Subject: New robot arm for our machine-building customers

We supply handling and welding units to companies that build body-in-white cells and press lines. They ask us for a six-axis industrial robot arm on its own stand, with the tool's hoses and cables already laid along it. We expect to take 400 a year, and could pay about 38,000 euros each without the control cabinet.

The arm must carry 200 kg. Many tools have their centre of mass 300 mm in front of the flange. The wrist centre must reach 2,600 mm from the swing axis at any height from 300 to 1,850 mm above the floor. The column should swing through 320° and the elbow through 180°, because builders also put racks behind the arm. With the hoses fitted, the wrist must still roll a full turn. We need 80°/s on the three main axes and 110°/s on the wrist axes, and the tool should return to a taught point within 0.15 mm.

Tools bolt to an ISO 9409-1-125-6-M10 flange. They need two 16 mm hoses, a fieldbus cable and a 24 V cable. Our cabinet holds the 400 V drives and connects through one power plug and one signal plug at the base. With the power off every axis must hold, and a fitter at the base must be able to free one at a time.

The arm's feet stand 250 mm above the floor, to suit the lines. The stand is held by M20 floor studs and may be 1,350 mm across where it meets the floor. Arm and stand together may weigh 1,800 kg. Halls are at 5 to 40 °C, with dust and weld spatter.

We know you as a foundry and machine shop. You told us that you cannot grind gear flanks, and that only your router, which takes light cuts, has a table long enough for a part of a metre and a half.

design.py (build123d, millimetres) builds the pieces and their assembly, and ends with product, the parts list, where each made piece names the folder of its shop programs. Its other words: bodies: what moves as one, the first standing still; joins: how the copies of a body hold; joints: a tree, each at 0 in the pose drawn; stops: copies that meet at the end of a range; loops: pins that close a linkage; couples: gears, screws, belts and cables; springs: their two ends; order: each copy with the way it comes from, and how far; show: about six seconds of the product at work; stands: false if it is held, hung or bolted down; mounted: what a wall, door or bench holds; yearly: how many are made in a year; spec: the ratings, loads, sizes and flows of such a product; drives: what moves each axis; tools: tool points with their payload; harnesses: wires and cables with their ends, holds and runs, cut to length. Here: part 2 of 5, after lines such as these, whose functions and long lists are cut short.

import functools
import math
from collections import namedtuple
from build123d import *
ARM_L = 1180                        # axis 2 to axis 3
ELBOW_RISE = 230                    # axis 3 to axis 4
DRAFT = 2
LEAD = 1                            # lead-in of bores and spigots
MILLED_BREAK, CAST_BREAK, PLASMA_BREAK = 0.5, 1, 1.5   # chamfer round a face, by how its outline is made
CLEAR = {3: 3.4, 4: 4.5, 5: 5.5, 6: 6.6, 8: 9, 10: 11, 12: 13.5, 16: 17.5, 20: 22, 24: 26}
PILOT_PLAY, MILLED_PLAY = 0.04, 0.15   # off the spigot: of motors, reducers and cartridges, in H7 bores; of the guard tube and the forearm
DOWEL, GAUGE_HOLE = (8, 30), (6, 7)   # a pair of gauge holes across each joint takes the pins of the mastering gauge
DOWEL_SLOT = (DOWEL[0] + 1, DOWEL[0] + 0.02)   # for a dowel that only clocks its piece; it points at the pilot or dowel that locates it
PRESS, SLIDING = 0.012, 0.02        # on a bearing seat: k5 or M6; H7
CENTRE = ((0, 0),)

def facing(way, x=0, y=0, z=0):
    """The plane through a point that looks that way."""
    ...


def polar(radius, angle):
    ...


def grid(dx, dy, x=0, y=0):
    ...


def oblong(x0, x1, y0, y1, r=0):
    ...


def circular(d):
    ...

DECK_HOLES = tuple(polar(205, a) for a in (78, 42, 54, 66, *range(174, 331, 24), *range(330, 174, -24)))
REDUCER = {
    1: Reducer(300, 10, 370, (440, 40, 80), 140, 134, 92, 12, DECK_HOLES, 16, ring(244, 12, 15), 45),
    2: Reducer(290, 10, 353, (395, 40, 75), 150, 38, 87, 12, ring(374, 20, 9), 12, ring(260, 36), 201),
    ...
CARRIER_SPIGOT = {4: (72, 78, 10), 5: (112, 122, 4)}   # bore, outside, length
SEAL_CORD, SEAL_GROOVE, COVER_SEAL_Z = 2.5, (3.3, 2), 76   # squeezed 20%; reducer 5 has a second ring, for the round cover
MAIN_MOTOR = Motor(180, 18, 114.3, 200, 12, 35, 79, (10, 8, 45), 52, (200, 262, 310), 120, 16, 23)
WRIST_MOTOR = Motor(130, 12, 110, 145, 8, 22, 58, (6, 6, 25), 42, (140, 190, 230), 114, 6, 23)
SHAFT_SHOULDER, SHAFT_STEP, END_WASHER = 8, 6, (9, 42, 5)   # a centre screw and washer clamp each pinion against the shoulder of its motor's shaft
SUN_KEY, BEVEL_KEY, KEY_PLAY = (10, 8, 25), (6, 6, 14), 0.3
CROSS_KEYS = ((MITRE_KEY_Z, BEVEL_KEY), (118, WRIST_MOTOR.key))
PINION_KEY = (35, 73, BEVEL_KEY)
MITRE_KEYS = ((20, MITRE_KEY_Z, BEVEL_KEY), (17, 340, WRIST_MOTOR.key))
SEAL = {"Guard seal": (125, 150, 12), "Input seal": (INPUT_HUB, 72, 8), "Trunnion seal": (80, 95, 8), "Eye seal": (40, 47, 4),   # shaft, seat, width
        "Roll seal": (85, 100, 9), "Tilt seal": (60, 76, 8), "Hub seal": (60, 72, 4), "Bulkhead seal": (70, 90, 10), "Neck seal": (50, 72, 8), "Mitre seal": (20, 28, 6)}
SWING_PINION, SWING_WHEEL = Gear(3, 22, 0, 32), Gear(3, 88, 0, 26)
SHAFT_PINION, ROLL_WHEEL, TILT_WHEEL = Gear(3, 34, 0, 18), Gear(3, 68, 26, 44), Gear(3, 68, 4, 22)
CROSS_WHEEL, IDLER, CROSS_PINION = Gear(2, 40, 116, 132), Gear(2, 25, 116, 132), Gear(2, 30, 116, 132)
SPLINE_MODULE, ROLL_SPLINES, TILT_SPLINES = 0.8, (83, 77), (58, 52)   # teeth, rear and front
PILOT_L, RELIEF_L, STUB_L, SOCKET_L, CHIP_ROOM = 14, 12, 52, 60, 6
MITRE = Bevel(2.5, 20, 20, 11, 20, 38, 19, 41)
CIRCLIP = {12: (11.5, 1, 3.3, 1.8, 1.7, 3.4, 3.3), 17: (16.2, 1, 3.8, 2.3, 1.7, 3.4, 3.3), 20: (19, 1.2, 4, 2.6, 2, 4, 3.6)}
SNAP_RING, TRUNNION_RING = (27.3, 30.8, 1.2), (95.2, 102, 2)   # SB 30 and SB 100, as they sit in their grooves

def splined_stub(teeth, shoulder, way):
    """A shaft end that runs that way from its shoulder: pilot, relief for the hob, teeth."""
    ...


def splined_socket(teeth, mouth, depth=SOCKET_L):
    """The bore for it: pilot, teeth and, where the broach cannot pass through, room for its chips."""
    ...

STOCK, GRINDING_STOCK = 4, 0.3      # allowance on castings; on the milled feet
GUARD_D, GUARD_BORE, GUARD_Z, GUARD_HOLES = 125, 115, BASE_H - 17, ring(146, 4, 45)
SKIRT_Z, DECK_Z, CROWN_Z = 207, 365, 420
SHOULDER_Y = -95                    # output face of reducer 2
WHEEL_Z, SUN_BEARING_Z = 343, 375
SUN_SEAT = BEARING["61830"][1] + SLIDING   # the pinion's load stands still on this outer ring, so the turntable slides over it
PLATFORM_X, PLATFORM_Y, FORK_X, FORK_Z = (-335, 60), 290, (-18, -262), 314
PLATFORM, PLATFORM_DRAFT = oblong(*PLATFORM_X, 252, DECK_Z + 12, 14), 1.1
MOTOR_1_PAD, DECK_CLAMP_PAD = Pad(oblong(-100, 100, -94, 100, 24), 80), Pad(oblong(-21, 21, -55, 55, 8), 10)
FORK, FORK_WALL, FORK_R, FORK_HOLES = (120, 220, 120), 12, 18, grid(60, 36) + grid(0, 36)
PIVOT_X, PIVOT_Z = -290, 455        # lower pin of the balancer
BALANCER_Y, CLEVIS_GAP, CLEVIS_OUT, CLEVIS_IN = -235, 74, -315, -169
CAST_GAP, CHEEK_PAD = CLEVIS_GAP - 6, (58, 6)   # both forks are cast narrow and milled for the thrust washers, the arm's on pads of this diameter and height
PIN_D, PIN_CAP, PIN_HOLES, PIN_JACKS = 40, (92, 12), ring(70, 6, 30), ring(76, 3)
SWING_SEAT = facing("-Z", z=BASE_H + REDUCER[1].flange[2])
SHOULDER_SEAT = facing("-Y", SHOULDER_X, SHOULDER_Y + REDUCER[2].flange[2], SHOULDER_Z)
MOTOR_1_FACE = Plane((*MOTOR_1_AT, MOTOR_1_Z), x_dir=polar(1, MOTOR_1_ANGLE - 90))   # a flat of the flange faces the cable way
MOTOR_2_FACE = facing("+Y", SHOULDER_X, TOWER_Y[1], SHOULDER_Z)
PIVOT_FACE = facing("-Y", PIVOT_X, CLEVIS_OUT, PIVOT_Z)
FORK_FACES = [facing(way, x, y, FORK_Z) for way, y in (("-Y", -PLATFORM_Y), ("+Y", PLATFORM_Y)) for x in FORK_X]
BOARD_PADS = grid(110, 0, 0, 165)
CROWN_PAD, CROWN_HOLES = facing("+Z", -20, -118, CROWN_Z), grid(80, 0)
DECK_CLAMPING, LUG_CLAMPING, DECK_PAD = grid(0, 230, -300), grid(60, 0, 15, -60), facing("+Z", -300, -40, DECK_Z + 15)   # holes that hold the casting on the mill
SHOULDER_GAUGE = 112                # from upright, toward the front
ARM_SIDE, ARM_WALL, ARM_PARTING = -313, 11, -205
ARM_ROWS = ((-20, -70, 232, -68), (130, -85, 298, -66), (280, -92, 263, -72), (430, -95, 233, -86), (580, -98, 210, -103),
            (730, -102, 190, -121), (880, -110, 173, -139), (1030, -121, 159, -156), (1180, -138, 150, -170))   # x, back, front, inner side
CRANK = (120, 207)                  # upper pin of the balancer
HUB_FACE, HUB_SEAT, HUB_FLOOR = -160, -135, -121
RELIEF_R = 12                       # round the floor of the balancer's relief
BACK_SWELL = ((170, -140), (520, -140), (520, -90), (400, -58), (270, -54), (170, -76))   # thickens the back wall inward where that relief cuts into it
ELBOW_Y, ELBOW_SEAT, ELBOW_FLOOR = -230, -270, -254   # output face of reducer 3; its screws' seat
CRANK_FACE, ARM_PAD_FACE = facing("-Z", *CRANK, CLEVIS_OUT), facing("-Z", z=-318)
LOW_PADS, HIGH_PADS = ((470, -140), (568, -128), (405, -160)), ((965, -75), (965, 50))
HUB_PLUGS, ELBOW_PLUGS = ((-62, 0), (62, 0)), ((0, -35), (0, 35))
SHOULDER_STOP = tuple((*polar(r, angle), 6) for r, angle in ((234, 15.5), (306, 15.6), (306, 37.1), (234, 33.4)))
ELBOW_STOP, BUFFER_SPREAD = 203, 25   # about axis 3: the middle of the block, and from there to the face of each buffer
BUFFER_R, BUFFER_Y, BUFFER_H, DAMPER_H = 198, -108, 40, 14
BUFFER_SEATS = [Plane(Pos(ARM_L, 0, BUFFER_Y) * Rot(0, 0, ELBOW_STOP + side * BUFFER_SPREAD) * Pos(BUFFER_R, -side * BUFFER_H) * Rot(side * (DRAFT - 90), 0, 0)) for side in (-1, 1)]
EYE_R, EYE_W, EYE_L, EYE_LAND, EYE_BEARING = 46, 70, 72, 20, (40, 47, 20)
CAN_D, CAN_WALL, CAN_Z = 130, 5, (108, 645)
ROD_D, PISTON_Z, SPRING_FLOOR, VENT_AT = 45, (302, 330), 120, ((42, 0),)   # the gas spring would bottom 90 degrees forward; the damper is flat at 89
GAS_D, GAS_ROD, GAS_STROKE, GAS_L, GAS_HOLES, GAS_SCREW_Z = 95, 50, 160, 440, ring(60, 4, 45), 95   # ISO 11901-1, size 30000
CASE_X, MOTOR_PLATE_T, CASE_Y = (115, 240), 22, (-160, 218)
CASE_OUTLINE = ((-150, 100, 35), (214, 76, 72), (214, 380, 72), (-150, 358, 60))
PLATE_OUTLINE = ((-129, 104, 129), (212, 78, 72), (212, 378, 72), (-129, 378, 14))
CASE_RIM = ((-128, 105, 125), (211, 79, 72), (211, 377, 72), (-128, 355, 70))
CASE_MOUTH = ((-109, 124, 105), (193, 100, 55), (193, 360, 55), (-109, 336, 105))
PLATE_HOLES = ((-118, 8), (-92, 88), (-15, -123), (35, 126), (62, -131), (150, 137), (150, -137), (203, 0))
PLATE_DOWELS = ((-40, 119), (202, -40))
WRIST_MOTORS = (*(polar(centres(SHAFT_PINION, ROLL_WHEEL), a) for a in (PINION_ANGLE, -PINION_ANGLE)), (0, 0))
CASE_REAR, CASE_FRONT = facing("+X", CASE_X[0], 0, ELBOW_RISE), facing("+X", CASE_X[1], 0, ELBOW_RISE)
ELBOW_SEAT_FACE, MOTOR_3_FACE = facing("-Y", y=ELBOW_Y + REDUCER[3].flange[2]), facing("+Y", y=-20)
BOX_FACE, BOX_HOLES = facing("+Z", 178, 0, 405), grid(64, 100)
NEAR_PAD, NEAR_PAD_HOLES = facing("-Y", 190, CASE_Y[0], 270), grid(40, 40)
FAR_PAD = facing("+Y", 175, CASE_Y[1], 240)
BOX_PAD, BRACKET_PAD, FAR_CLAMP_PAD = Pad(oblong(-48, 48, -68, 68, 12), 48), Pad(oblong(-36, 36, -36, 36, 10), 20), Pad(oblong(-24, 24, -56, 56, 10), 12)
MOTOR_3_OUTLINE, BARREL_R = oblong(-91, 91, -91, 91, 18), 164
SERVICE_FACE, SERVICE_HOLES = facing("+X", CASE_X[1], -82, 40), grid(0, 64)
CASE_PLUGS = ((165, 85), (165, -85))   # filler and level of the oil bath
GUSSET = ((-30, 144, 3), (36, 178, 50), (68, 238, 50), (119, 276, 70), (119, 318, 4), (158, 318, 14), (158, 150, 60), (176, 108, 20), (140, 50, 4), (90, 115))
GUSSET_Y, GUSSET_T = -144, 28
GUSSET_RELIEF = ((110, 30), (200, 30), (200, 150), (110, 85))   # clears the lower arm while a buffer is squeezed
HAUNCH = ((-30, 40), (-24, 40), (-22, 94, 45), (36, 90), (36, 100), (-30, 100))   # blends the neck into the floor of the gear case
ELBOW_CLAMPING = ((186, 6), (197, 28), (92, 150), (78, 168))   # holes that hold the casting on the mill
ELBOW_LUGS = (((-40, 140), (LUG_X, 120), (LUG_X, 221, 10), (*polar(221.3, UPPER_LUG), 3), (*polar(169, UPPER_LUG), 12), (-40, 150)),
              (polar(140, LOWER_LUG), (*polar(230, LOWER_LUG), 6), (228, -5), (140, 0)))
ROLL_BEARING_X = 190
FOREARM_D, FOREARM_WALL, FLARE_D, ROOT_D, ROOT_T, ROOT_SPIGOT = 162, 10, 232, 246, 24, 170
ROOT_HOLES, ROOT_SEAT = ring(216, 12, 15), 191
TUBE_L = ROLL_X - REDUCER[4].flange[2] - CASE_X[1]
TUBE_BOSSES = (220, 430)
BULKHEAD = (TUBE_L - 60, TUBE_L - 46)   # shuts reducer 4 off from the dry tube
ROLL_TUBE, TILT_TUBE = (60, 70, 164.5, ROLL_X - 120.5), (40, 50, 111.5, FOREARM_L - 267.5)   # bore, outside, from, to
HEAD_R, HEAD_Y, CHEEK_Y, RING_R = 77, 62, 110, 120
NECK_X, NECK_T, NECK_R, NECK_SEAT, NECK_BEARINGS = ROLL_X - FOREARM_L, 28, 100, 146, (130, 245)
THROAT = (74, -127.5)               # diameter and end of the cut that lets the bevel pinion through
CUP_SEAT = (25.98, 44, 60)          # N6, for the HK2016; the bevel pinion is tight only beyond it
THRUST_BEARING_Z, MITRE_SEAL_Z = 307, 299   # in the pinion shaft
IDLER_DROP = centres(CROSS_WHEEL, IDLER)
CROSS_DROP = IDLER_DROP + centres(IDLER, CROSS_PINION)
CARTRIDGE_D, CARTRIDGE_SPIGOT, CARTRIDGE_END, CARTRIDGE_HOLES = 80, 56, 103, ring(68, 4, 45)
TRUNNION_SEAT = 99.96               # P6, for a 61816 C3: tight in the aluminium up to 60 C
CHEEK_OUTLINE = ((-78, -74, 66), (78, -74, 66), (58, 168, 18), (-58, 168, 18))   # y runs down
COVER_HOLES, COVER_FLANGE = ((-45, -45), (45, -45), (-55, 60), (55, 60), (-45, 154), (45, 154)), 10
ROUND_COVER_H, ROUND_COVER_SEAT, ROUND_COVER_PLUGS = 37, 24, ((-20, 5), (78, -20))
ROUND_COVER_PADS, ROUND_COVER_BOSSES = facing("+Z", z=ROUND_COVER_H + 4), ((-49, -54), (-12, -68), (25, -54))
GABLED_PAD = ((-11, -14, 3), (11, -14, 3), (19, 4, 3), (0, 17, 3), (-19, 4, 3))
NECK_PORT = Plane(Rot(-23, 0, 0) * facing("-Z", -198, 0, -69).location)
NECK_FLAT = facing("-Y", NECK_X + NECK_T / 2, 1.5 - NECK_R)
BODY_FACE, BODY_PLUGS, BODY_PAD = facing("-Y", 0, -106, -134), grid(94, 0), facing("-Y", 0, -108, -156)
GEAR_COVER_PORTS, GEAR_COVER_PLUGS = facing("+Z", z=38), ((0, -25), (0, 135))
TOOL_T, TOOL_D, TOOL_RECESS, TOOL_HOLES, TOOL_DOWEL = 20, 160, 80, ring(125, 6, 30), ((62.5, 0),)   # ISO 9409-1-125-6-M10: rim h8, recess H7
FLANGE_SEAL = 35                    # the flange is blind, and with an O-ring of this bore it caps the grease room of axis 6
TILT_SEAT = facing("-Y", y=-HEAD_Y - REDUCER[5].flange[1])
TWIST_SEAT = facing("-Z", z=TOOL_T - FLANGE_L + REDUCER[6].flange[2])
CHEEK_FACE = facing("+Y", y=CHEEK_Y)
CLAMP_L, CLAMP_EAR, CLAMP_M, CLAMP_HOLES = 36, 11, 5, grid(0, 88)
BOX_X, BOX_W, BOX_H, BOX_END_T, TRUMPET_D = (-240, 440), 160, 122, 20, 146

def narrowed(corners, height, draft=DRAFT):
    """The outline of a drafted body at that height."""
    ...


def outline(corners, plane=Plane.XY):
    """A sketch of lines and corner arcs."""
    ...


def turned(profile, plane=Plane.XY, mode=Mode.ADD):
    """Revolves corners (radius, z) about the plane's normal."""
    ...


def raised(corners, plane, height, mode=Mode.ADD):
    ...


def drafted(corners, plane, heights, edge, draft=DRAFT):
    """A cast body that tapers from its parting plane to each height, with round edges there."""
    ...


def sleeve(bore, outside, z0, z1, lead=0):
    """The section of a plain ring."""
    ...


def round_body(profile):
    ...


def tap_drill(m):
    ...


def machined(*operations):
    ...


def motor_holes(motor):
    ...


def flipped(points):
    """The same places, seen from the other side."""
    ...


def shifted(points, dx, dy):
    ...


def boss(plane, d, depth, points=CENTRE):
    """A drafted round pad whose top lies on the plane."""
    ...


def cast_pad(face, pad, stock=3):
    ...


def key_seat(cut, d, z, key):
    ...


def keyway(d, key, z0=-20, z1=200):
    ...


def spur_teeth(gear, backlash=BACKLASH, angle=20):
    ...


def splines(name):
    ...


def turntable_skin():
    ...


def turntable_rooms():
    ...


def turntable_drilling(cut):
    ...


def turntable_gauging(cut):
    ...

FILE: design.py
def turntable_milling(cut):
    deck = facing("+Z", z=DECK_Z)
    cut.seat("seat of reducer 1", SWING_SEAT, 456, inner=356)
    cut.bore("pilot of reducer 1", SWING_SEAT, [(REDUCER[1].body, 32, 358)])
    cut.seat("bearing boss", facing("-Z", z=SUN_BEARING_Z), 224, 3, inner=176)
    cut.bore("bearing and seal seats", facing("-Z", z=SUN_BEARING_Z), [(SUN_SEAT, 20, 178), (174, 22, 116), (SEAL["Guard seal"][1], 34, 116), (130, 52, 116)])
    cut.seat("screw seats", deck, 20, 16, DECK_HOLES)
    cut.drill("reducer 1 screws", deck, DECK_HOLES, CLEAR[12], 95)
    cut.pocket("seat of motor 1", MOTOR_1_FACE.offset(5), oblong(-102, 102, -96, 102, 12), 5)
    cut.bore("pilot of motor 1", MOTOR_1_FACE, [(MAIN_MOTOR.spigot, 24, 102)])
    cut.tap("motor 1 screws", MOTOR_1_FACE, motor_holes(MAIN_MOTOR), 12, 20)
    cut.seat("bracket pads", CROWN_PAD, 32, 4, CROWN_HOLES)
    cut.tap("bracket screws", CROWN_PAD, CROWN_HOLES, 8, 17)
    cut.face("clamp pad", DECK_PAD, oblong(-22, 22, -56, 56), 4)
    cut.tap("clamp screws", DECK_PAD, CLAMP_HOLES, CLAMP_M, 12)
    cut.seat("seat of reducer 2", SHOULDER_SEAT, 400, inner=340)
    cut.bore("pilot of reducer 2", SHOULDER_SEAT, [(REDUCER[2].body, 36, 340)])
    cut.tap("reducer 2 screws", SHOULDER_SEAT, REDUCER[2].case_holes, 12, 24)
    cut.seat("seat of motor 2", MOTOR_2_FACE, 272, inner=50)
    cut.bore("pilot and seal of motor 2", MOTOR_2_FACE, [(MAIN_MOTOR.spigot, 8, 52), (SEAL["Input seal"][1], 22, 52), (64, 38, 52)])
    cut.tap("motor 2 screws", MOTOR_2_FACE, motor_holes(MAIN_MOTOR), 12, 20)
    cut.seat("board tray pads", MOTOR_2_FACE, 32, 4, BOARD_PADS)
    cut.tap("board tray screws", MOTOR_2_FACE, BOARD_PADS, 8, 15)
    cut.slot("cheeks", facing("+Z", PIVOT_X + 10, BALANCER_Y, PIVOT_Z + 50), 140 + CLEVIS_GAP, CLEVIS_GAP, 100)
    cut.seat("balancer lug", PIVOT_FACE, 96, 4)
    cut.bore("balancer pin", PIVOT_FACE, [(PIN_D, CLEVIS_IN - CLEVIS_OUT + 1, 0)])
    cut.tap("pin screws", PIVOT_FACE, PIN_HOLES, 6, 14)
    for plane in FORK_FACES[::2]:
        cut.face("fork bracket seats", plane, oblong(PLATFORM_X[0] - FORK_X[0], PLATFORM_X[1] - FORK_X[0], -64, 64), STOCK + 0.5)
    for plane in FORK_FACES:
        cut.tap("fork bracket screws", plane, FORK_HOLES, 12, 18)


def turntable_edges(cut):
    seat = narrowed(PLATFORM, PLATFORM_Y, PLATFORM_DRAFT)
    cut.edge("fork bracket seats", facing("-Y", y=-PLATFORM_Y), seat, MILLED_BREAK)   # the balancer's lug lies 1 behind it
    cut.edge("fork bracket seats", facing("+Y", y=PLATFORM_Y), flipped(seat))
    cut.edge("seat of motor 1", MOTOR_1_FACE, narrowed(*MOTOR_1_PAD))
    cut.edge("clamp pad", DECK_PAD, narrowed(*DECK_CLAMP_PAD))
    cut.edge("balancer lug", PIVOT_FACE, circular(PIN_CAP[0] - 4))


def make_turntable():
    with BuildPart() as part:
        add(turntable_skin())
        add(turntable_rooms(), mode=Mode.SUBTRACT)
        machined(turntable_drilling, turntable_milling, turntable_gauging)
        machined(turntable_edges)
    return part.part


# ---------------------------------------------------------------- lower arm
def arm_beam(rows, wall=0):
    sections, slope = [], math.tan(math.radians(DRAFT))
    for x, back, front, inner in rows:
        back, front, outer, inner, r = back + wall, front - wall, ARM_SIDE + wall + (5 if wall else 0), inner - wall, 26 - wall
        a, b = (ARM_PARTING - outer) * slope, (inner - ARM_PARTING) * slope
        sections.append(outline(((back + a, outer, r), (front - a, outer, r), (front, ARM_PARTING), (front - b, inner, r), (back + b, inner, r), (back, ARM_PARTING)), Plane.YZ.offset(x)))
    with BuildPart() as part:
        loft(sections)
    return part.part


def buffer_block():
    spread = math.radians(BUFFER_SPREAD)
    setback = BUFFER_H - (BUFFER_Y - ARM_PARTING) * math.tan(math.radians(DRAFT))
    flank = [(r, r * math.tan(spread) - setback / math.cos(spread), radius) for r, radius in ((234, 10), (166.5, 9))]
    return drafted((*flipped(flank), *flank), Plane((ARM_L, 0, ARM_PARTING), x_dir=polar(1, ELBOW_STOP)), [BUFFER_Y + 31 - ARM_PARTING, -24], 4)


@functools.cache
def lower_arm_skin():
    relief = ((-90, 340), (85, 340), (52, 215, 70), (85, 138, 45), (152, 146, 30), (197, 190, 32), (240, 138, 60), (366, -140), (-90, -140))
    elbow, fork = facing("+Z", ARM_L), CAST_GAP + 2 * CHEEK_PAD[1]
    with BuildPart() as part:
        add(arm_beam(ARM_ROWS))
        add(drafted(relief, Plane.XY.offset(HUB_FACE + RELIEF_R - 180), [180], RELIEF_R, 0), mode=Mode.SUBTRACT)      # the balancer sweeps over the hub
        fillet([edge for edge in part.edges() if edge.bounding_box().max.X < 400 and edge.bounding_box().max.Z < ARM_SIDE + 33], 8)
        raised(((0, 262), (168, 266, 45), (256, 150), (230, 90), (0, 90)), Plane.XY.offset(BALANCER_Y - fork / 2), fork, Mode.SUBTRACT)
        for side, out in ((-1, "+Z"), (1, "-Z")):
            boss(facing(out, *CRANK, BALANCER_Y + side * CAST_GAP / 2), CHEEK_PAD[0], CHEEK_PAD[1] + 1)
        raised(((-30, 150), (38, 265, 150), (110, 320), (-30, 320)), Plane.XY.offset(-50), -100, Mode.SUBTRACT)   # the web runs into the hub
        boss(CRANK_FACE.offset(3), 98, 12)
        turned(((0, HUB_FACE), (172, HUB_FACE, 8), (186, -118, 30), (213, -100, 14), (211, -61, 3), (0, -61)))
        turned(((0, ARM_SIDE - 3), (168, ARM_SIDE - 3, 10), (175, ARM_PARTING), (173.5, -164, 3), (0, -164)), elbow)
        with PolarLocations(0, 1, 128):
            add(drafted(((150, -100, 12), (222, -20, 12), (222, 14, 12), (150, 14, 12)), Plane.XY.offset(-92), [-54], 4, 8))     # ramped lug on the hub
        add(drafted(((1060, -90, 12), (1085, -186, 14), (1125, -190, 14), (1160, -110, 12)), Plane.XY.offset(ARM_PARTING), [26, -40], 6))   # lug for the optional stop of axis 3
        add(drafted(SHOULDER_STOP, Plane.XY.offset(-80), [89], 4))
        add(buffer_block())
        turned(((0, HUB_FACE - 1), (150, HUB_FACE - 1), (146, HUB_SEAT - 3), (100, HUB_SEAT - 3, 4), (92, HUB_FLOOR, 8), (0, HUB_FLOOR)), mode=Mode.SUBTRACT)
        turned(((0, -55), (202, -55), (200, SHOULDER_Y + 6, 5), (104, SHOULDER_Y + 6), (100, SHOULDER_Y - 3, 3), (0, SHOULDER_Y - 3)), mode=Mode.SUBTRACT)
        turned(((0, -325), (147, -325), (144, -300, 5), (131, -296, 5), (128, ELBOW_SEAT - 3, 10), (70, ELBOW_SEAT - 3, 4), (62, ELBOW_FLOOR, 6), (0, ELBOW_FLOOR)), elbow, Mode.SUBTRACT)
        turned(((0, -140), (167.5, -140), (164.5, ELBOW_Y + 6, 5), (70, ELBOW_Y + 6), (66, ELBOW_Y - 3, 3), (0, ELBOW_Y - 3)), elbow, Mode.SUBTRACT)
        add(drafted(((385, -55, 20), (1005, -80, 20), (1005, 118, 20), (385, 186, 20)), Plane.XY.offset(ARM_SIDE - 1), [7], 3, 20), mode=Mode.SUBTRACT)
        boss(ARM_PAD_FACE.offset(3), 24, 16, LOW_PADS + HIGH_PADS)
    return part.part


@functools.cache
def lower_arm_room():
    with BuildPart() as part:
        add(arm_beam(ARM_ROWS[:8], ARM_WALL))
        raised(((-40, 320), (178, 320), (184, 268), (268, 156), (280, 85), (380, -140), (-40, -140)), Plane.XY.offset(HUB_FACE + 24), -200, Mode.SUBTRACT)
        raised(((-40, -140), (0, -140), (0, 170), (50, 256), (130, 320), (-40, 320)), Plane.XY.offset(-50), -100, Mode.SUBTRACT)
        turned(((0, -170), (166, -170), (166, -104, 10), (214, -102, 10), (214, -50), (0, -50)), mode=Mode.SUBTRACT)
        turned(sleeve(0, 356, -330, -140), facing("+Z", ARM_L), Mode.SUBTRACT)
        add(buffer_block(), mode=Mode.SUBTRACT)   # both stops are rooted in two walls
        raised([(*polar(r, angle), 12) for r, angle in ((205, 12), (290, 14), (290, 38), (205, 38))], Plane.XY.offset(-60), -85, Mode.SUBTRACT)
        raised(BACK_SWELL, Plane.XY.offset(-112), -76, Mode.SUBTRACT)
        for window in (oblong(864, 932, 21, 89, 33), oblong(633, 777, -7, 117, 34), oblong(452, 600, -17, 95, 34)):
            add(drafted(window, Plane.XY.offset(ARM_SIDE + 30), [-70], 0))
    return part.part


def lower_arm_drilling(cut):
    cut.tap("shoulder grease ports", facing("-Z", z=HUB_FLOOR), HUB_PLUGS, 10, 32, through=True)
    cut.tap("elbow grease ports", facing("-Z", ARM_L, 0, ELBOW_FLOOR), ELBOW_PLUGS, 10, 30, through=True)
    cut.drill("balancer pin, before boring", CRANK_FACE.offset(7), CENTRE, PIN_D - 0.5, 188)
    cut.tap("optional stop of axis 3", facing("-Z", 1100, -172, ARM_PARTING - 40), CENTRE, 10, 20)
    for plane in BUFFER_SEATS:
        cut.tap("buffer", plane, CENTRE, 10, 22)


HUBS = (("shoulder", 0, SHOULDER_Y, HUB_SEAT, REDUCER[2]), ("elbow", ARM_L, ELBOW_Y, ELBOW_SEAT, REDUCER[3]))


def hub_drilling(cut):
    for name, x, out, seat, reducer in HUBS:
        cut.drill(name + " screws", facing("+Z", x, 0, out), reducer.out_holes, CLEAR[12], out - seat + 4)


def lower_arm_gauging(cut):
    cut.gauge_hole("axis 2", Plane(Rot(0, 0, SHOULDER_GAUGE) * facing("+X", 212, 0, -76).location))
    cut.gauge_hole("axis 3", facing("-Y", ARM_L, -172.5, -245))


def lower_arm_milling(cut):
    for name, x, out, seat, reducer in HUBS:
        cut.bore(name + " pilot", facing("+Z", x, 0, out + 6), [(reducer.carrier, 6, reducer.carrier - 100)])
        cut.seat(name + " screw seat", facing("-Z", x, 0, seat), reducer.carrier - 2, 4, inner=reducer.carrier - 100)
    cut.seat("shoulder pin boss", CRANK_FACE, 104, 4)
    cut.bore("shoulder balancer pin", CRANK_FACE, [(PIN_D, CLEVIS_IN - CLEVIS_OUT, PIN_D - 0.5)])
    for z in (BALANCER_Y - CLEVIS_GAP / 2 + CHEEK_PAD[1], BALANCER_Y + CLEVIS_GAP / 2):
        cut.groove("shoulder fork pad, through the pin bore", facing("-Z", *CRANK, z), CHEEK_PAD[0] + 4, CHEEK_PAD[1], PIN_D)
    cut.tap("shoulder pin screws", CRANK_FACE, PIN_HOLES, 6, 14)
    for name, pads in (("shoulder", LOW_PADS), ("elbow", HIGH_PADS)):
        cut.seat(name + " bracket pads", ARM_PAD_FACE, 30, 4, pads)
        cut.tap(name + " bracket screws", ARM_PAD_FACE, pads, 8, 22, through=True)


def make_lower_arm():
    with BuildPart() as part:
        add(lower_arm_skin())
        add(lower_arm_room(), mode=Mode.SUBTRACT)
        machined(lower_arm_drilling, lower_arm_milling, hub_drilling, lower_arm_gauging)
    return part.part


# ---------------------------------------------------------------- elbow housing
BARREL = ((0, -163), (BARREL_R, -163, 2), (BARREL_R, -126, 6), (156, -120, 6), (154, -89, 12), (114, -48, 20), (0, -48))


@functools.cache
def elbow_skin():
    rear, front = CASE_X
    with BuildPart() as part:
        add(drafted(GUSSET, Plane.XZ.offset(-GUSSET_Y), [GUSSET_T / 2, -GUSSET_T / 2], 3, 0))   # ties the gear case back to the reducer's flange
        raised(GUSSET_RELIEF, Plane.XZ.offset(3 - GUSSET_Y), GUSSET_T, Mode.SUBTRACT)
        add(drafted(CASE_OUTLINE, Plane.YZ.offset(rear + 2), [front - rear - 5], 12, 1.2))
        raised(CASE_RIM, Plane.YZ.offset(rear - 3), 8)   # rim for the motor plate
        boss(CASE_FRONT.offset(3), ROOT_D + 4, 16)
        turned(BARREL, facing("+Y"))
        add(drafted(MOTOR_3_OUTLINE, MOTOR_3_FACE.offset(-30), [33], 2, 0))
        add(drafted(((56, -118, 10), (front + 3, -8, 10), (front + 3, 92, 10), (front - 20, 125, 10), (125, 125, 10), (120, 82, 12), (70, 82, 10)), Plane.XZ.offset(77), [54, -54], 8, 0))   # the neck carries the forearm
        raised(HAUNCH, Plane.YZ.offset(rear + 5), 104)
        for lug in ELBOW_LUGS:
            raised(lug, Plane.XZ.offset(26 - BUFFER_Y), -52)
        pocket = ((170, -24, 10), (212, 2, 10), (212, 72, 14), (170, 72, 14))
        add(drafted(pocket, Plane.XZ, [99], 8, 0), mode=Mode.SUBTRACT)
        add(drafted(((182, 36, 10), (220, 44, 10), (220, 88, 10), (182, 88, 10)), Plane.XZ.offset(140), [-19], 6, 0), mode=Mode.SUBTRACT)
        cast_pad(BOX_FACE, BOX_PAD)
        cast_pad(NEAR_PAD, BRACKET_PAD)
        cast_pad(FAR_PAD, FAR_CLAMP_PAD)
    return part.part


@functools.cache
def elbow_rooms():
    rear, front = CASE_X
    with BuildPart() as gears:
        raised(CASE_MOUTH, Plane.YZ.offset(rear - 16), 44)
        add(drafted(((-132, 113, 22), (199, 94, 58), (199, 366, 58), (-132, 345, 46)), Plane.YZ.offset(rear + 26), [front - rear - 48], 6, 0))
        turned(((0, ROLL_BEARING_X - rear - 3), (66, ROLL_BEARING_X - rear - 3), (72, 110), (0, 110)), CASE_REAR, Mode.SUBTRACT)
        turned(sleeve(0, 92, 50, 160), CASE_REAR)
    with BuildPart() as reducer:
        turned(((0, -200), (138, -200), (138, -136), (145, -130), (145, -91, 3), (112, -62, 6), (30, -62), (30, 10), (0, 10)), facing("+Y"))
    return gears.part, reducer.part


def elbow_drilling(cut):
    cut.tap("oil ports", CASE_FRONT.offset(-3), CASE_PLUGS, 10, 19, through=True)
    cut.drill("clamping holes", facing("-Y", y=GUSSET_Y - GUSSET_T / 2), ELBOW_CLAMPING, 8.5, 60)


def elbow_gauging(cut):
    cut.gauge_hole("axis 3", facing("-X", -BARREL_R, -143))


def elbow_milling(cut):
    rear = facing("-X", CASE_X[0], 0, ELBOW_RISE)
    bearing = rear.offset(CASE_X[0] - ROLL_BEARING_X)
    cut.tap("motor plate screws", rear, flipped(PLATE_HOLES), 8, 18)
    cut.dowel("motor plate dowels", rear, flipped(PLATE_DOWELS), DOWEL[0], DOWEL[1] / 2)
    cut.seat("bearing boss", bearing, 134, 4, inner=88)
    cut.bore("bearing and seal seats", bearing, [(110 - PRESS, 13, 88), (SEAL["Roll seal"][1], 24, 88), (95, 46, 88)], lead=0.5)
    cut.seat("seat of the forearm", CASE_FRONT, ROOT_D + 10, 4, inner=88)
    cut.bore("pilot of the forearm", CASE_FRONT, [(ROOT_SPIGOT, 7, 88)])
    cut.tap("forearm screws", CASE_FRONT, ROOT_HOLES, 12, 24, through=True)
    cut.face("seat of the service plate", SERVICE_FACE, oblong(-52, 62, -56, 62), 4)
    cut.tap("service plate screws", SERVICE_FACE, SERVICE_HOLES, 8, 16)
    cut.seat("seat of reducer 3", ELBOW_SEAT_FACE, 332, 4, inner=270)
    cut.bore("pilot of reducer 3", ELBOW_SEAT_FACE, [(REDUCER[3].body, 30, 272)])
    cut.tap("reducer 3 screws", ELBOW_SEAT_FACE, REDUCER[3].case_holes, 10, 23)
    cut.pocket("seat of motor 3", MOTOR_3_FACE.offset(4), oblong(-92, 92, -92, 92, 12), 4)
    cut.bore("pilot and seal of motor 3", MOTOR_3_FACE, [(MAIN_MOTOR.spigot, 8, 56), (SEAL["Input seal"][1], 22, 56), (64, 44, 56)])
    cut.tap("motor 3 screws", MOTOR_3_FACE, motor_holes(MAIN_MOTOR), 12, 26)
    for name, plane, size, holes, m, depth in (("box", BOX_FACE, (50, 70), BOX_HOLES, 8, 20), ("bracket", NEAR_PAD, (38, 38), NEAR_PAD_HOLES, 6, 13), ("clamp", FAR_PAD, (25, 58), CLAMP_HOLES, CLAMP_M, 12)):
        cut.face(name + " pad", plane, oblong(-size[0], size[0], -size[1], size[1]), 4)
        cut.tap(name + " screws", plane, holes, m, depth)


def elbow_edges(cut):
    cut.edge("seat of the forearm", CASE_FRONT, circular(ROOT_D + 4))
    cut.edge("seat of reducer 3", ELBOW_SEAT_FACE, circular(2 * BARREL_R))
    cut.edge("seat of motor 3", MOTOR_3_FACE, MOTOR_3_OUTLINE)
    for name, plane, pad in (("box", BOX_FACE, BOX_PAD), ("bracket", NEAR_PAD, BRACKET_PAD), ("clamp", FAR_PAD, FAR_CLAMP_PAD)):
        cut.edge(name + " pad", plane, narrowed(*pad))


def make_elbow_housing():
    with BuildPart() as part:
        add(elbow_skin())
        add(elbow_rooms(), mode=Mode.SUBTRACT)
        raised(CASE_RIM, Plane.YZ.offset(CASE_X[0]), -STOCK, Mode.SUBTRACT)   # seat of the motor plate
        machined(elbow_drilling, elbow_milling, elbow_gauging)
        machined(elbow_edges)
    return part.part


PLATE_BACK, PLATE_CLAMP = facing("-Z", z=-MOTOR_PLATE_T), (-112, -92)


def motor_plate_milling(cut):
    motor_4, motor_5, motor_6 = flipped(WRIST_MOTORS)[::-1]
    cut.bore("pilots of motors 4 and 5", PLATE_BACK, [(WRIST_MOTOR.spigot, MOTOR_PLATE_T + 0.5, 0)], (motor_4, motor_5))
    cut.bore("pilot of motor 6", PLATE_BACK, [(WRIST_MOTOR.spigot, 7, 0), (72, 13, 0)])
    cut.tap("motor screws", PLATE_BACK, [p for at in (motor_4, motor_5, motor_6) for p in shifted(motor_holes(WRIST_MOTOR), *at)], 8, 15)
    cut.tap("clamp screws", PLATE_BACK, shifted(CLAMP_HOLES, *PLATE_CLAMP), CLAMP_M, 12)
    cut.seat("counterbores", PLATE_BACK.offset(-11), 14, 11, flipped(PLATE_HOLES))
    cut.seat("screw holes", PLATE_BACK.offset(-MOTOR_PLATE_T - 0.5), CLEAR[8], 12, flipped(PLATE_HOLES))
    cut.bore("bearing seat", Plane.XY, [(78 - PRESS, 10, 0)], lead=0.5)
    locating, clocking = PLATE_DOWELS
    cut.dowel("locating dowel", Plane.XY, [locating], DOWEL[0], MOTOR_PLATE_T)
    cut.dowel_slot("clocking dowel", Plane((*clocking, 0), x_dir=Vector(locating) - Vector(clocking)), *DOWEL_SLOT, MOTOR_PLATE_T + 0.5)


def make_motor_plate():
    with BuildPart() as part:
        raised(shifted(PLATE_OUTLINE, 0, -ELBOW_RISE), Plane.XY, -MOTOR_PLATE_T)
        machined(motor_plate_milling)
    return part.part


# ---------------------------------------------------------------- forearm: z along axis 4, y up
BOSS_FACE = facing("+Y", y=100)
BULKHEAD_BORE = tuple((SEAL["Bulkhead seal"][1] / 2 + out, BULKHEAD[1] - depth) for out, depth in ((LEAD, 0), (0, LEAD), (0, 10), (-5, 10), (-5, 16)))
GAUGE_PAD = facing("-X", -107, 0, TUBE_L - 91)
FLARE_PORTS = (facing("+Y", 0, FLARE_D / 2 + 1, TUBE_L - 36), facing("+X", FLARE_D / 2 + 1, 0, TUBE_L - 36))   # grease of reducer 4, out and in


@functools.cache
def forearm_skin():
    r, end = FOREARM_D / 2, TUBE_L
    with BuildPart() as part:
        turned(((0, -14), (ROOT_SPIGOT / 2 + 3, -9), (ROOT_SPIGOT / 2 + 4, -5), (ROOT_D / 2 + 3, -2.5), (ROOT_D / 2 + 3, ROOT_T + 2), (ROOT_SEAT / 2 - 1, ROOT_T + 4), (r, 72, 80),
                (r, end - 100, 25), (FLARE_D / 2, end - 58, 30), (FLARE_D / 2, end + 3), (0, end + 10)))
        boss(BOSS_FACE, 26, 24, [(0, -z) for z in TUBE_BOSSES])
        add(drafted(oblong(-107, -70, end - 112, end - 70, 7), Plane.XZ, [36, -36], 4))   # pad for the mastering gauge
        for plane in FLARE_PORTS:
            boss(plane, 22, 6)
        rib = drafted(((r - 4, ROOT_T), (ROOT_SEAT / 2 - 0.8, ROOT_T), (ROOT_SEAT / 2 - 0.8, 42, 20), (r - 4, 122)), Plane.XZ, [6, -6], 0, 0)
        with PolarLocations(0, len(ROOT_HOLES)):
            add(rib)
    return part.part


@functools.cache
def forearm_room():
    r, end = FOREARM_D / 2 - FOREARM_WALL, TUBE_L
    return round_body(((0, -64), (r, -60), (r, end - 96, 30), (98, BULKHEAD[0], 3), (37, BULKHEAD[0]), (37, BULKHEAD[1]), (103, BULKHEAD[1], 5),
                       (103, end - 26), (96, end - 20), (96, end + 60), (0, end + 66)))


def forearm_drilling(cut):
    cut.drill("root screws", facing("-Z"), ROOT_HOLES, CLEAR[12], ROOT_T)
    cut.tap("reducer 4 screws", facing("+Z", z=TUBE_L), REDUCER[4].case_holes, 6, 17)
    cut.tap("equipment bosses", BOSS_FACE, [(0, -z) for z in TUBE_BOSSES], 10, 15)
    cut.tap("gauge screws", GAUGE_PAD, grid(44, 0), 6, 12)
    cut.gauge_hole("axis 4", GAUGE_PAD)
    for plane in FLARE_PORTS:
        cut.tap("grease port", plane, CENTRE, 10, 17, through=True)


def make_forearm():
    spigot, pilot = (ROOT_SPIGOT - MILLED_PLAY) / 2, REDUCER[4].body / 2
    with BuildPart() as part:
        add(forearm_skin())
        add(forearm_room(), mode=Mode.SUBTRACT)
        turned(((0, -6), (spigot - LEAD, -6), (spigot, LEAD - 6), (spigot, 0), (ROOT_D / 2, 0), (ROOT_D / 2, ROOT_T), (ROOT_SEAT / 2, ROOT_T), (ROOT_SEAT / 2, ROOT_T + 6), (140, ROOT_T + 6), (140, -20), (0, -20)), mode=Mode.SUBTRACT)
        turned(((0, TUBE_L - 26), (pilot, TUBE_L - 26), (pilot, TUBE_L - LEAD), (pilot + LEAD, TUBE_L), (130, TUBE_L), (130, TUBE_L + 10), (0, TUBE_L + 10)), mode=Mode.SUBTRACT)
        turned(((0, BULKHEAD[1]), *BULKHEAD_BORE, (0, BULKHEAD_BORE[-1][1])), mode=Mode.SUBTRACT)
        machined(forearm_drilling)
    return part.part


# ---------------------------------------------------------------- wrist
@functools.cache
def wrist_housing_skin():
    with BuildPart() as part:
        turned(((0, NECK_X - 3), (103, NECK_X - 3), (103, NECK_X + NECK_T + 1.5), (70, NECK_X + NECK_T + 4, 3), (67, -205, 40), (50, -140, 80), (50, 0), (0, 0)), facing("+X"))
        turned(((0, -HEAD_Y - 7), (HEAD_R, -HEAD_Y - 3), (HEAD_R, HEAD_Y - 8, 10), (56, HEAD_Y + 3), (0, HEAD_Y + 5)), facing("+Y"))
        boss(NECK_PORT, 22, 12)
    return part.part


@functools.cache
def wrist_housing_room():
    with BuildPart() as part:
        turned(((0, NECK_X - 43), (35.5, NECK_X - 40), (35.5, -131), (37.5, -129), (38, -118), (38, 0), (0, 0)), facing("+X"))
        turned(((0, -103), (58.5, -100), (58.5, 42, 10), (24, 42), (24, 95), (0, 96)), facing("+Y"))
    return part.part


def wrist_housing_milling(cut):
    flange, near, far = facing("-X", NECK_X), facing("-Y", y=-HEAD_Y), facing("+Y", y=HEAD_Y)
    cut.seat("flange", flange, 206, 4, inner=60)
    cut.bore("bearing seats", flange, [(78 - PRESS, -NECK_X - NECK_BEARINGS[0], 68)])
    cut.seat("throat", facing("-X", THROAT[1]), THROAT[0], NECK_BEARINGS[0] + THROAT[1], inner=68)
    cut.drill("flange screws", flange, REDUCER[4].out_holes, CLEAR[10], NECK_T + 4)
    cut.seat("seat of reducer 5", near, 160, inner=110)
    cut.bore("pilot of reducer 5", near, [(CARRIER_SPIGOT[5][1], 5, 112)], lead=0.5)
    cut.tap("reducer 5 screws", near, REDUCER[5].out_holes, 8, 17)
    cut.seat("seat of the cartridge", far, 130, inner=44)
    cut.bore("pilot of the cartridge", far, [(CARTRIDGE_SPIGOT, 21, 44)], lead=0.5)
    cut.tap("cartridge screws", far, CARTRIDGE_HOLES, 6, 20, through=True)
    cut.face("flat for the mastering gauge", NECK_FLAT, oblong(-NECK_T / 2 - 1, NECK_T / 2 + 1, -22, 22), 2)
    for z in (-19, 19):
        cut.slot("edge of the gauge pad", Plane(Pos(0, 0, z) * NECK_FLAT.location), NECK_T + 10, 7, 3)
    cut.dowel("gauge hole of axis 4", NECK_FLAT, CENTRE, GAUGE_HOLE[0], 5)


def wrist_housing_edges(cut):
    cut.edge("flange", facing("-X", NECK_X), circular(2 * NECK_R), MILLED_BREAK)
    cut.under_edge("back of the flange", facing("-X", NECK_X + NECK_T), circular(2 * NECK_R), MILLED_BREAK)
    cut.edge("seat of reducer 5", facing("-Y", y=-HEAD_Y), circular(2 * HEAD_R))


def wrist_housing_drilling(cut):
    cut.tap("grease port", NECK_PORT, CENTRE, 10, 31, through=True)
    cut.gauge_hole("axis 5", facing("+Z", 0, 30, HEAD_R))


def make_wrist_housing():
    with BuildPart() as part:
        add(wrist_housing_skin())
        add(wrist_housing_room(), mode=Mode.SUBTRACT)
        turned(((NECK_SEAT / 2, 6), (NECK_SEAT / 2, 0), (NECK_R, 0), (NECK_R, -40), (110, -40), (110, 6)), facing("+X", NECK_X + NECK_T), Mode.SUBTRACT)   # rim and seat of the screws
        machined(wrist_housing_milling, wrist_housing_drilling)
        machined(wrist_housing_edges)
    return part.part


@functools.cache
def tilting_body_skin():
    near, low = TILT_SEAT.origin.Y, TWIST_SEAT.origin.Z
    with BuildPart() as part:
        turned(((0, near - 3), (RING_R + 3, near - 3), (RING_R + 3, -66, 8), (0, -66)), facing("+Y"))
        add(drafted(oblong(-90, 90, 50, 162, 10), facing("+Y", y=-68), [near + 70], 6))
        raised(CHEEK_OUTLINE, facing("+Y", y=HEAD_Y + 2), CHEEK_Y - HEAD_Y + 1)
        raised(((-28, 79, 15), (28, 79, 15), (88, 115, 15), (88, 160), (-88, 160), (-88, 115, 15)), facing("+Y", y=-70), 140)   # the bridge clears the neck
        boss(facing("-Y", 0, HEAD_Y - 4, -CROSS_DROP), CARTRIDGE_D + 10, 10)
        turned(((0, low - 3), (108, low - 3), (108, low + 28, 8), (0, low + 31)))
        add(drafted(oblong(-24, 24, -10, 10, 4), BODY_PAD.offset(-10), [10], 1.5, 0))
    return part.part

@functools.cache
def tilting_body_rooms():
    with BuildPart() as axis_5:
        turned(((0, -150), (89, -150), (89, -60), (38, -60), (38, 150), (0, 150)), facing("+Y"))
        raised(oblong(-100, 100, 78, 100), facing("+Y", y=-66), 10, Mode.SUBTRACT)
    with BuildPart() as axis_6:
        raised(((-22, 90, 15), (22, 90, 15), (66, 118, 15), (66, 210), (-66, 210), (-66, 118, 15)), facing("+Y", y=-50), 92)
        raised(oblong(-62, 62, 112, 142, 14), facing("+Y", y=-93), 50)
        turned(sleeve(0, 48, 30, 150), facing("+Y", z=-CROSS_DROP))
        turned(sleeve(0, 72, 66, 150), facing("+Y", z=-CROSS_DROP))
    return axis_5.part, axis_6.part


def tilting_body_drilling(cut):
    cut.tap("cartridge screws", facing("+Y", 0, HEAD_Y, -CROSS_DROP), CARTRIDGE_HOLES, 6, 20, through=True)
    cut.tap("grease ports", BODY_FACE, BODY_PLUGS, 10, 13, through=True)
    cut.gauge_hole("axis 5", facing("+Z", 0, 74, 74))
    cut.gauge_hole("axis 6, with the tool's dowel hole", BODY_PAD)


def tilting_body_milling(cut):
    lower = facing("+Y", 0, CHEEK_Y, -CROSS_DROP)
    cut.seat("seat of reducer 5", TILT_SEAT, 252, 4, inner=172)
    cut.bore("pilot of reducer 5", TILT_SEAT, [(REDUCER[5].body, 43, 174)])
    cut.drill("upper cover screws, which also clamp the casting", TILT_SEAT, REDUCER[5].case_holes[:10], tap_drill(8), 43)
    cut.tap("cover screws", TILT_SEAT, REDUCER[5].case_holes, 8, 19)
    cut.face("seat of the gear cover", CHEEK_FACE, oblong(-80, 80, -76, 170), 4)
    cut.bore("trunnion bearing and seal", CHEEK_FACE, [(TRUNNION_SEAT, 17, 72), (SEAL["Trunnion seal"][1], 29, 72), (84, 47, 72)], lead=0.5)
    cut.groove("snap ring of the trunnion bearing", facing("+Y", y=CARTRIDGE_END), TRUNNION_RING[1], TRUNNION_RING[2] + 0.2, TRUNNION_SEAT)
    cut.bore("seat of the cartridge", lower, [(CARTRIDGE_D + 1, CHEEK_Y - HEAD_Y, 44), (CARTRIDGE_SPIGOT, 69, 44)], lead=0.5)
    cut.ream("idler pin", CHEEK_FACE, [(0, IDLER_DROP)], 12, CHEEK_Y - HEAD_Y - 2)
    cut.tap("gear cover screws", CHEEK_FACE, COVER_HOLES, 6, 12)
    cut.seat("seat of reducer 6", TWIST_SEAT, 222, 4, inner=88)
    cut.bore("pilot of reducer 6", TWIST_SEAT, [(REDUCER[6].body, 6.5, 88)])
    cut.tap("reducer 6 screws", TWIST_SEAT, REDUCER[6].case_holes, 8, 20)


def make_tilting_body():
    with BuildPart() as part:
        add(tilting_body_skin())
        add(tilting_body_rooms(), mode=Mode.SUBTRACT)
        machined(tilting_body_milling, tilting_body_drilling)
    return part.part


ROUND_COVER_SEATS = ((130, -19), (114, -19), (113.5, -18.5), (113.5, 0), (94, 0), (93, 1), (93, 21), (0, 21))


@functools.cache
def round_cover_skin():
    with BuildPart() as part:
        turned(((0, -22), (RING_R + 2, -22), (RING_R, ROUND_COVER_H - 10, 6), (RING_R - 8, ROUND_COVER_H, 8), (0, ROUND_COVER_H)))
        for pad, at in zip((GABLED_PAD, oblong(-12, 12, -11, 11, 3), GABLED_PAD), ROUND_COVER_BOSSES):
            add(drafted(shifted(pad, *at), ROUND_COVER_PADS.offset(-5), [5], 1.5, 6))
    return part.part


def round_cover_room():
    return round_body(((0, -50), (109, -50), (111, -22), (109, -3, 3), (91, -3, 2), (88, 27, 6), (0, 27)))


def round_cover_milling(cut):
    seat = facing("+Z", z=ROUND_COVER_SEAT)
    for quarter in range(4):
        corners = [(*polar(r, 45 + 90 * quarter + a), bend) for r, a, bend in ((92, -28, 7), (135, -26, 7), (148, 0, 60), (135, 26, 7), (92, 28, 7), (104, 0, 70))]
        cut.pocket("screw pocket", facing("+Z", z=ROUND_COVER_H), tuple(corners), ROUND_COVER_H - ROUND_COVER_SEAT)
    cut.drill("screws", seat, REDUCER[5].case_holes, CLEAR[8], ROUND_COVER_SEAT)
    cut.tap("grease ports", facing("+Z", z=ROUND_COVER_H), ROUND_COVER_PLUGS, 10, 10, through=True)
    cut.tap("equipment bosses", ROUND_COVER_PADS, ROUND_COVER_BOSSES, 6, 7)


def make_round_cover():
    with BuildPart() as part:
        add(round_cover_skin())
        add(round_cover_room(), mode=Mode.SUBTRACT)
        turned(ROUND_COVER_SEATS + ((0, -30), (130, -30)), mode=Mode.SUBTRACT)
        machined(round_cover_milling)
    return part.part


def gear_cover_skin():
    with BuildPart() as part:
        add(drafted(CHEEK_OUTLINE, Plane.XY.offset(-3), [38], 12, 4))
        boss(GEAR_COVER_PORTS, 22, 5, GEAR_COVER_PLUGS)
    return part.part


def gear_cover_room():
    return drafted(((-49, -47, 44), (49, -47, 44), (40, 160, 38), (-40, 160, 38)), Plane.XY.offset(-3), [32, -25], 4)


def gear_cover_milling(cut):
    cut.face("joint face", facing("-Z"), oblong(-80, 80, -170, 76), 4)
    cut.drill("screws", facing("-Z"), flipped(COVER_HOLES), CLEAR[6], COVER_FLANGE + 2)
    cut.seat("counterbores", facing("+Z", z=COVER_FLANGE), 12, 26, COVER_HOLES)
    cut.tap("grease ports", GEAR_COVER_PORTS, GEAR_COVER_PLUGS, 10, 9, through=True)


def make_gear_cover():
    with BuildPart() as part:
        add(gear_cover_skin())
        add(gear_cover_room(), mode=Mode.SUBTRACT)
        machined(gear_cover_milling)
    return part.part


# ---------------------------------------------------------------- turned pieces: gears, shafts, balancer
def stepped(outside, inside=(), lead=0.5):
    """The section of a turned piece from (diameter, from, to) rows, with a lead-in on every edge that stands out."""
    points = [(d / 2, z) for d, *ends in outside for z in ends]
    points += [(d / 2, z) for d, *ends in inside for z in ends][::-1] or [(0, outside[-1][2]), (0, outside[0][1])]
    points, section = list(dict.fromkeys(points)), []
    for a, p, b in zip(points[-1:] + points[:-1], points, points[1:] + points[:1]):
        u, v = Vector(*a) - Vector(*p), Vector(*b) - Vector(*p)
        edge = p[0] and u.cross(v).Z < 0 and min(u.length, v.length) > 2 * lead
        section += [tuple(round(c, 3) for c in Vector(*p) + w.normalized() * lead)[:2] for w in (u, v)] if edge else [p]
    return tuple(section)


def rim(gear):
    return gear.module * (gear.teeth + 2), gear.z0, gear.z1


STUD = (24, EYE_L - 25, EYE_L)      # screws into a balancer eye
CAN_BORE = CAN_D - 2 * CAN_WALL
SWING_PINION_L, SWING_PINION_SINK, SHAFT_PINION_L, SPACER_L = 82, 10, 40, 18
STUB = {"Roll tube": splined_stub(ROLL_SPLINES[0], ROLL_TUBE[2] + STUB_L, -1), "Input shaft 4": splined_stub(ROLL_SPLINES[1], 120, 1),
        "Tilt tube": splined_stub(TILT_SPLINES[0], TILT_TUBE[2] + STUB_L, -1), "Pinion shaft": splined_stub(TILT_SPLINES[1], 267, 1)}
SOCKET = {"Roll wheel": splined_socket(ROLL_SPLINES[0], 101, 55), "Roll tube": splined_socket(ROLL_SPLINES[1], ROLL_TUBE[3]),
          "Tilt wheel": splined_socket(TILT_SPLINES[0], 48, 63), "Tilt tube": splined_socket(TILT_SPLINES[1], TILT_TUBE[3])}
TUBES = {"Roll tube": ROLL_TUBE, "Tilt tube": TILT_TUBE}
SECTION = {
    "Guard tube": stepped([(GUARD_D - MILLED_PLAY, -15, 0), (164, 0, 8), (REDUCER[1].bore - MILLED_PLAY, 8, 45), (GUARD_D, 45, 236)], [(GUARD_BORE, -15, 236)], 1),
    "Swing wheel": stepped([rim(SWING_WHEEL), (162, 26, 32)], [(150, 0, 32)]),
    "Swing pinion": stepped([rim(SWING_PINION), (55, 32, SWING_PINION_L)], [(END_WASHER[1] + 1, 0, SWING_PINION_SINK), (35, SWING_PINION_SINK, SWING_PINION_L)]),
    "Shaft pinion": stepped([rim(SHAFT_PINION), (42, 18, SHAFT_PINION_L)], [(22, 0, SHAFT_PINION_L)]),
    "Pinion spacer": stepped([(30, 0, SPACER_L)], [(22.1, 0, SPACER_L)]),
    "End washer": sleeve(*END_WASHER[:2], 0, END_WASHER[2], 0.5),
    "Roll wheel": stepped([rim(ROLL_WHEEL), (93, 44, 75), (85 + PRESS, 75, 101)], [(78 - PRESS, 26, 36), (SEAL["Tilt seal"][1], 36, 46), *SOCKET["Roll wheel"].rows]),
    "Tilt wheel": stepped([(60 + PRESS, -15, 0), (65, 0, 4), rim(TILT_WHEEL), (65, 22, 26), (60 + PRESS, 26, 48)], SOCKET["Tilt wheel"].rows),
    **{name: stepped([*STUB[name].rows, (d, rear + STUB_L, front)], [(bore, rear, front - SOCKET_L), *SOCKET[name].rows]) for name, (bore, d, rear, front) in TUBES.items()},
    "Cross wheel": stepped([(27, 103, 105), (36, 105, 116), rim(CROSS_WHEEL)], [(20.03, 103, 132)]),
    "Cross pinion": stepped([(27, 103, 105), (36, 105, 116), rim(CROSS_PINION)], [(20.03, 103, 132)]),
    "Idler": stepped([rim(IDLER)], [(28, 116, 119), (32 - PRESS, 119, 132)]),
    "Idler pin": stepped([(12.03, 86, 110), (17, 110, 119), (12, 119, 133)]),
    "Cross shaft": stepped([(20 + PRESS, 19.5, 53), (25, 53, 91), (20 + PRESS, 91, 136)]),
    "Cartridge": stepped([(CARTRIDGE_SPIGOT - PILOT_PLAY, 41, HEAD_Y), (CARTRIDGE_D, HEAD_Y, CARTRIDGE_END)], [(42 - PRESS, 41, 53), (37, 53, 91), (42 - PRESS, 91, CARTRIDGE_END)]),
    "Pinion shaft": stepped([(34.98, 44, 61), (35.04, 63, 84), (52, 84, 130), (60 + PRESS, 130, 140), (65, 140, 245), (60 + PRESS, 245, 255), (SEAL["Neck seal"][0], 255, 267), *STUB["Pinion shaft"].rows],
                            [CUP_SEAT, (22, CUP_SEAT[2], MITRE_SEAL_Z), (SEAL["Mitre seal"][1], MITRE_SEAL_Z, THRUST_BEARING_Z), (30 - PRESS, THRUST_BEARING_Z, 319)]),
    "Mitre shaft": stepped([(20, 19.5, MITRE.back), (25, MITRE.back, 43), (20, 43, THRUST_BEARING_Z), (17 + PRESS, THRUST_BEARING_Z, 372)]),   # the gear's thrust goes through collar, shoulder, bearing and snap ring into the pinion shaft
    "Coupling": stepped([(38, 0, 94)], [(22, 0, 52), (20.05, 52, 94)]),
    "Tool flange": stepped([(TOOL_D, -4, TOOL_T)], [(REDUCER[6].carrier, -4, 0), (FLANGE_SEAL + 2 * SEAL_CORD, 0, SEAL_GROOVE[1]), (0, SEAL_GROOVE[1], TOOL_T - 8), (TOOL_RECESS, TOOL_T - 8, TOOL_T)], 1),
    "Balancer pin": stepped([(PIN_D - PILOT_PLAY, -144, 0), (PIN_CAP[0], 0, PIN_CAP[1])], lead=1),
    "Balancer head": ((0, STUD[1]), (10, STUD[1]), (12, STUD[1] + 2), (12, EYE_L), (32, EYE_L), (32, 80), (CAN_D / 2, 100), (CAN_D / 2, CAN_Z[0]), (CAN_BORE / 2 - 0.2, CAN_Z[0]), (CAN_BORE / 2 - 0.2, SPRING_FLOOR + 5),
                      (CAN_BORE / 2 - 1.2, SPRING_FLOOR + 6), (GAS_D / 2 + 1.15, SPRING_FLOOR + 6), (GAS_D / 2 + 0.15, SPRING_FLOOR + 5), (GAS_D / 2 + 0.15, SPRING_FLOOR), (0, SPRING_FLOOR)),
    "Balancer gland": stepped([(CAN_BORE - 0.4, CAN_Z[1] - 18, CAN_Z[1]), (CAN_D, CAN_Z[1], CAN_Z[1] + 6)], [(50, CAN_Z[1] - 18, CAN_Z[1] + 2), (47, CAN_Z[1] + 2, CAN_Z[1] + 6)]),
    "Balancer rod": stepped([STUD, (ROD_D - 0.06, EYE_L, PISTON_Z[0]), (40.04, *PISTON_Z)], lead=1),
    "Balancer piston": stepped([(CAN_BORE - 0.3, *PISTON_Z)], [(40, *PISTON_Z)], 1),
    "Trumpet": ((38, 1 - BOX_END_T), (44, 1 - BOX_END_T), (45.03, 2 - BOX_END_T), (45.03, 0), (TRUMPET_D / 2 - 6, 0), (TRUMPET_D / 2, 6), (TRUMPET_D / 2, 38), (TRUMPET_D / 2 - 5, 40), (TRUMPET_D / 2 - 5, 52), (62, 58), (54, 58), (44, 50), (37, 34), (34, 12), (34, 9 - BOX_END_T)),
}
GROOVE = {"Guard tube": (REDUCER[1].bore - 2 * SEAL_GROOVE[1], 33, 37), "Trumpet": (TRUMPET_D - 5, 20, 24), "Idler pin": (11.5, 129, 130.1), "Cross shaft": (19, 132, 133.3), "Mitre shaft": (CIRCLIP[17][0], THRUST_BEARING_Z + 7, THRUST_BEARING_Z + 8.1),
          "Balancer head": (19.5, EYE_L - 6, EYE_L), "Balancer rod": (19.5, EYE_L - 6, EYE_L), **{name: stub.groove for name, stub in STUB.items()}}   # O-ring, seam, circlips, reliefs
BORE_GROOVE = {"Pinion shaft": (SNAP_RING[1], THRUST_BEARING_Z + 7, THRUST_BEARING_Z + 8.3), **{name: SOCKET[name].groove for name in TUBES}}
GEAR = {"Swing wheel": SWING_WHEEL, "Swing pinion": SWING_PINION, "Shaft pinion": SHAFT_PINION, "Roll wheel": ROLL_WHEEL, "Tilt wheel": TILT_WHEEL, "Cross wheel": CROSS_WHEEL, "Cross pinion": CROSS_PINION, "Idler": IDLER}
KEYWAY = {"Swing wheel": (150, SUN_KEY), "Swing pinion": (35, MAIN_MOTOR.key), "Shaft pinion": (22, WRIST_MOTOR.key),
          "Cross wheel": (20, WRIST_MOTOR.key), "Cross pinion": (20, WRIST_MOTOR.key), "Coupling": (22, WRIST_MOTOR.key)}
SET_SCREW = {"Coupling": (22, 38, 30), "Mitre gear": (MITRE.bore, MITRE.hub, 35)}   # bore, hub, z


def set_screw_face(d, z):
    return facing("-X", -d / 2, 0, z)


def set_screw_hole(name):
    bore, hub, z = SET_SCREW[name]
    return lambda cut: cut.tap("set screw", set_screw_face(hub, z), CENTRE, 6, (hub - bore) / 2 + 1, through=True)


def turned_piece(name, *operations):
    """The revolved section with its groove, teeth, splines, keyway, set screw and other machining."""
    with BuildPart() as part:
        turned(SECTION[name])
        if name in GROOVE:
            d, z0, z1 = GROOVE[name]
            turned(sleeve(d, d + 6, z0, z1), mode=Mode.SUBTRACT)
        if name in BORE_GROOVE:
            turned(sleeve(0, *BORE_GROOVE[name]), mode=Mode.SUBTRACT)
        if name in KEYWAY:
            keyway(*KEYWAY[name])
        if name in SET_SCREW:
            machined(set_screw_hole(name))
        if operations:
            machined(*operations)
        if name in GEAR:
            spur_teeth(GEAR[name])
        splines(name)
    return part.part


def guard_tube_drilling(cut):
    cut.drill("screws", facing("-Z"), GUARD_HOLES, CLEAR[6], 8)


def cross_shaft_milling(cut):
    for z, key in CROSS_KEYS:
        key_seat(cut, 20, z, key)


def cartridge_drilling(cut):
    cut.drill("screws", facing("+Z", z=CARTRIDGE_END), CARTRIDGE_HOLES, CLEAR[6], CARTRIDGE_END - HEAD_Y)


def pinion_shaft_milling(cut):
    key_seat(cut, *PINION_KEY)


def mitre_shaft_milling(cut):
    for seat in MITRE_KEYS:
        key_seat(cut, *seat)
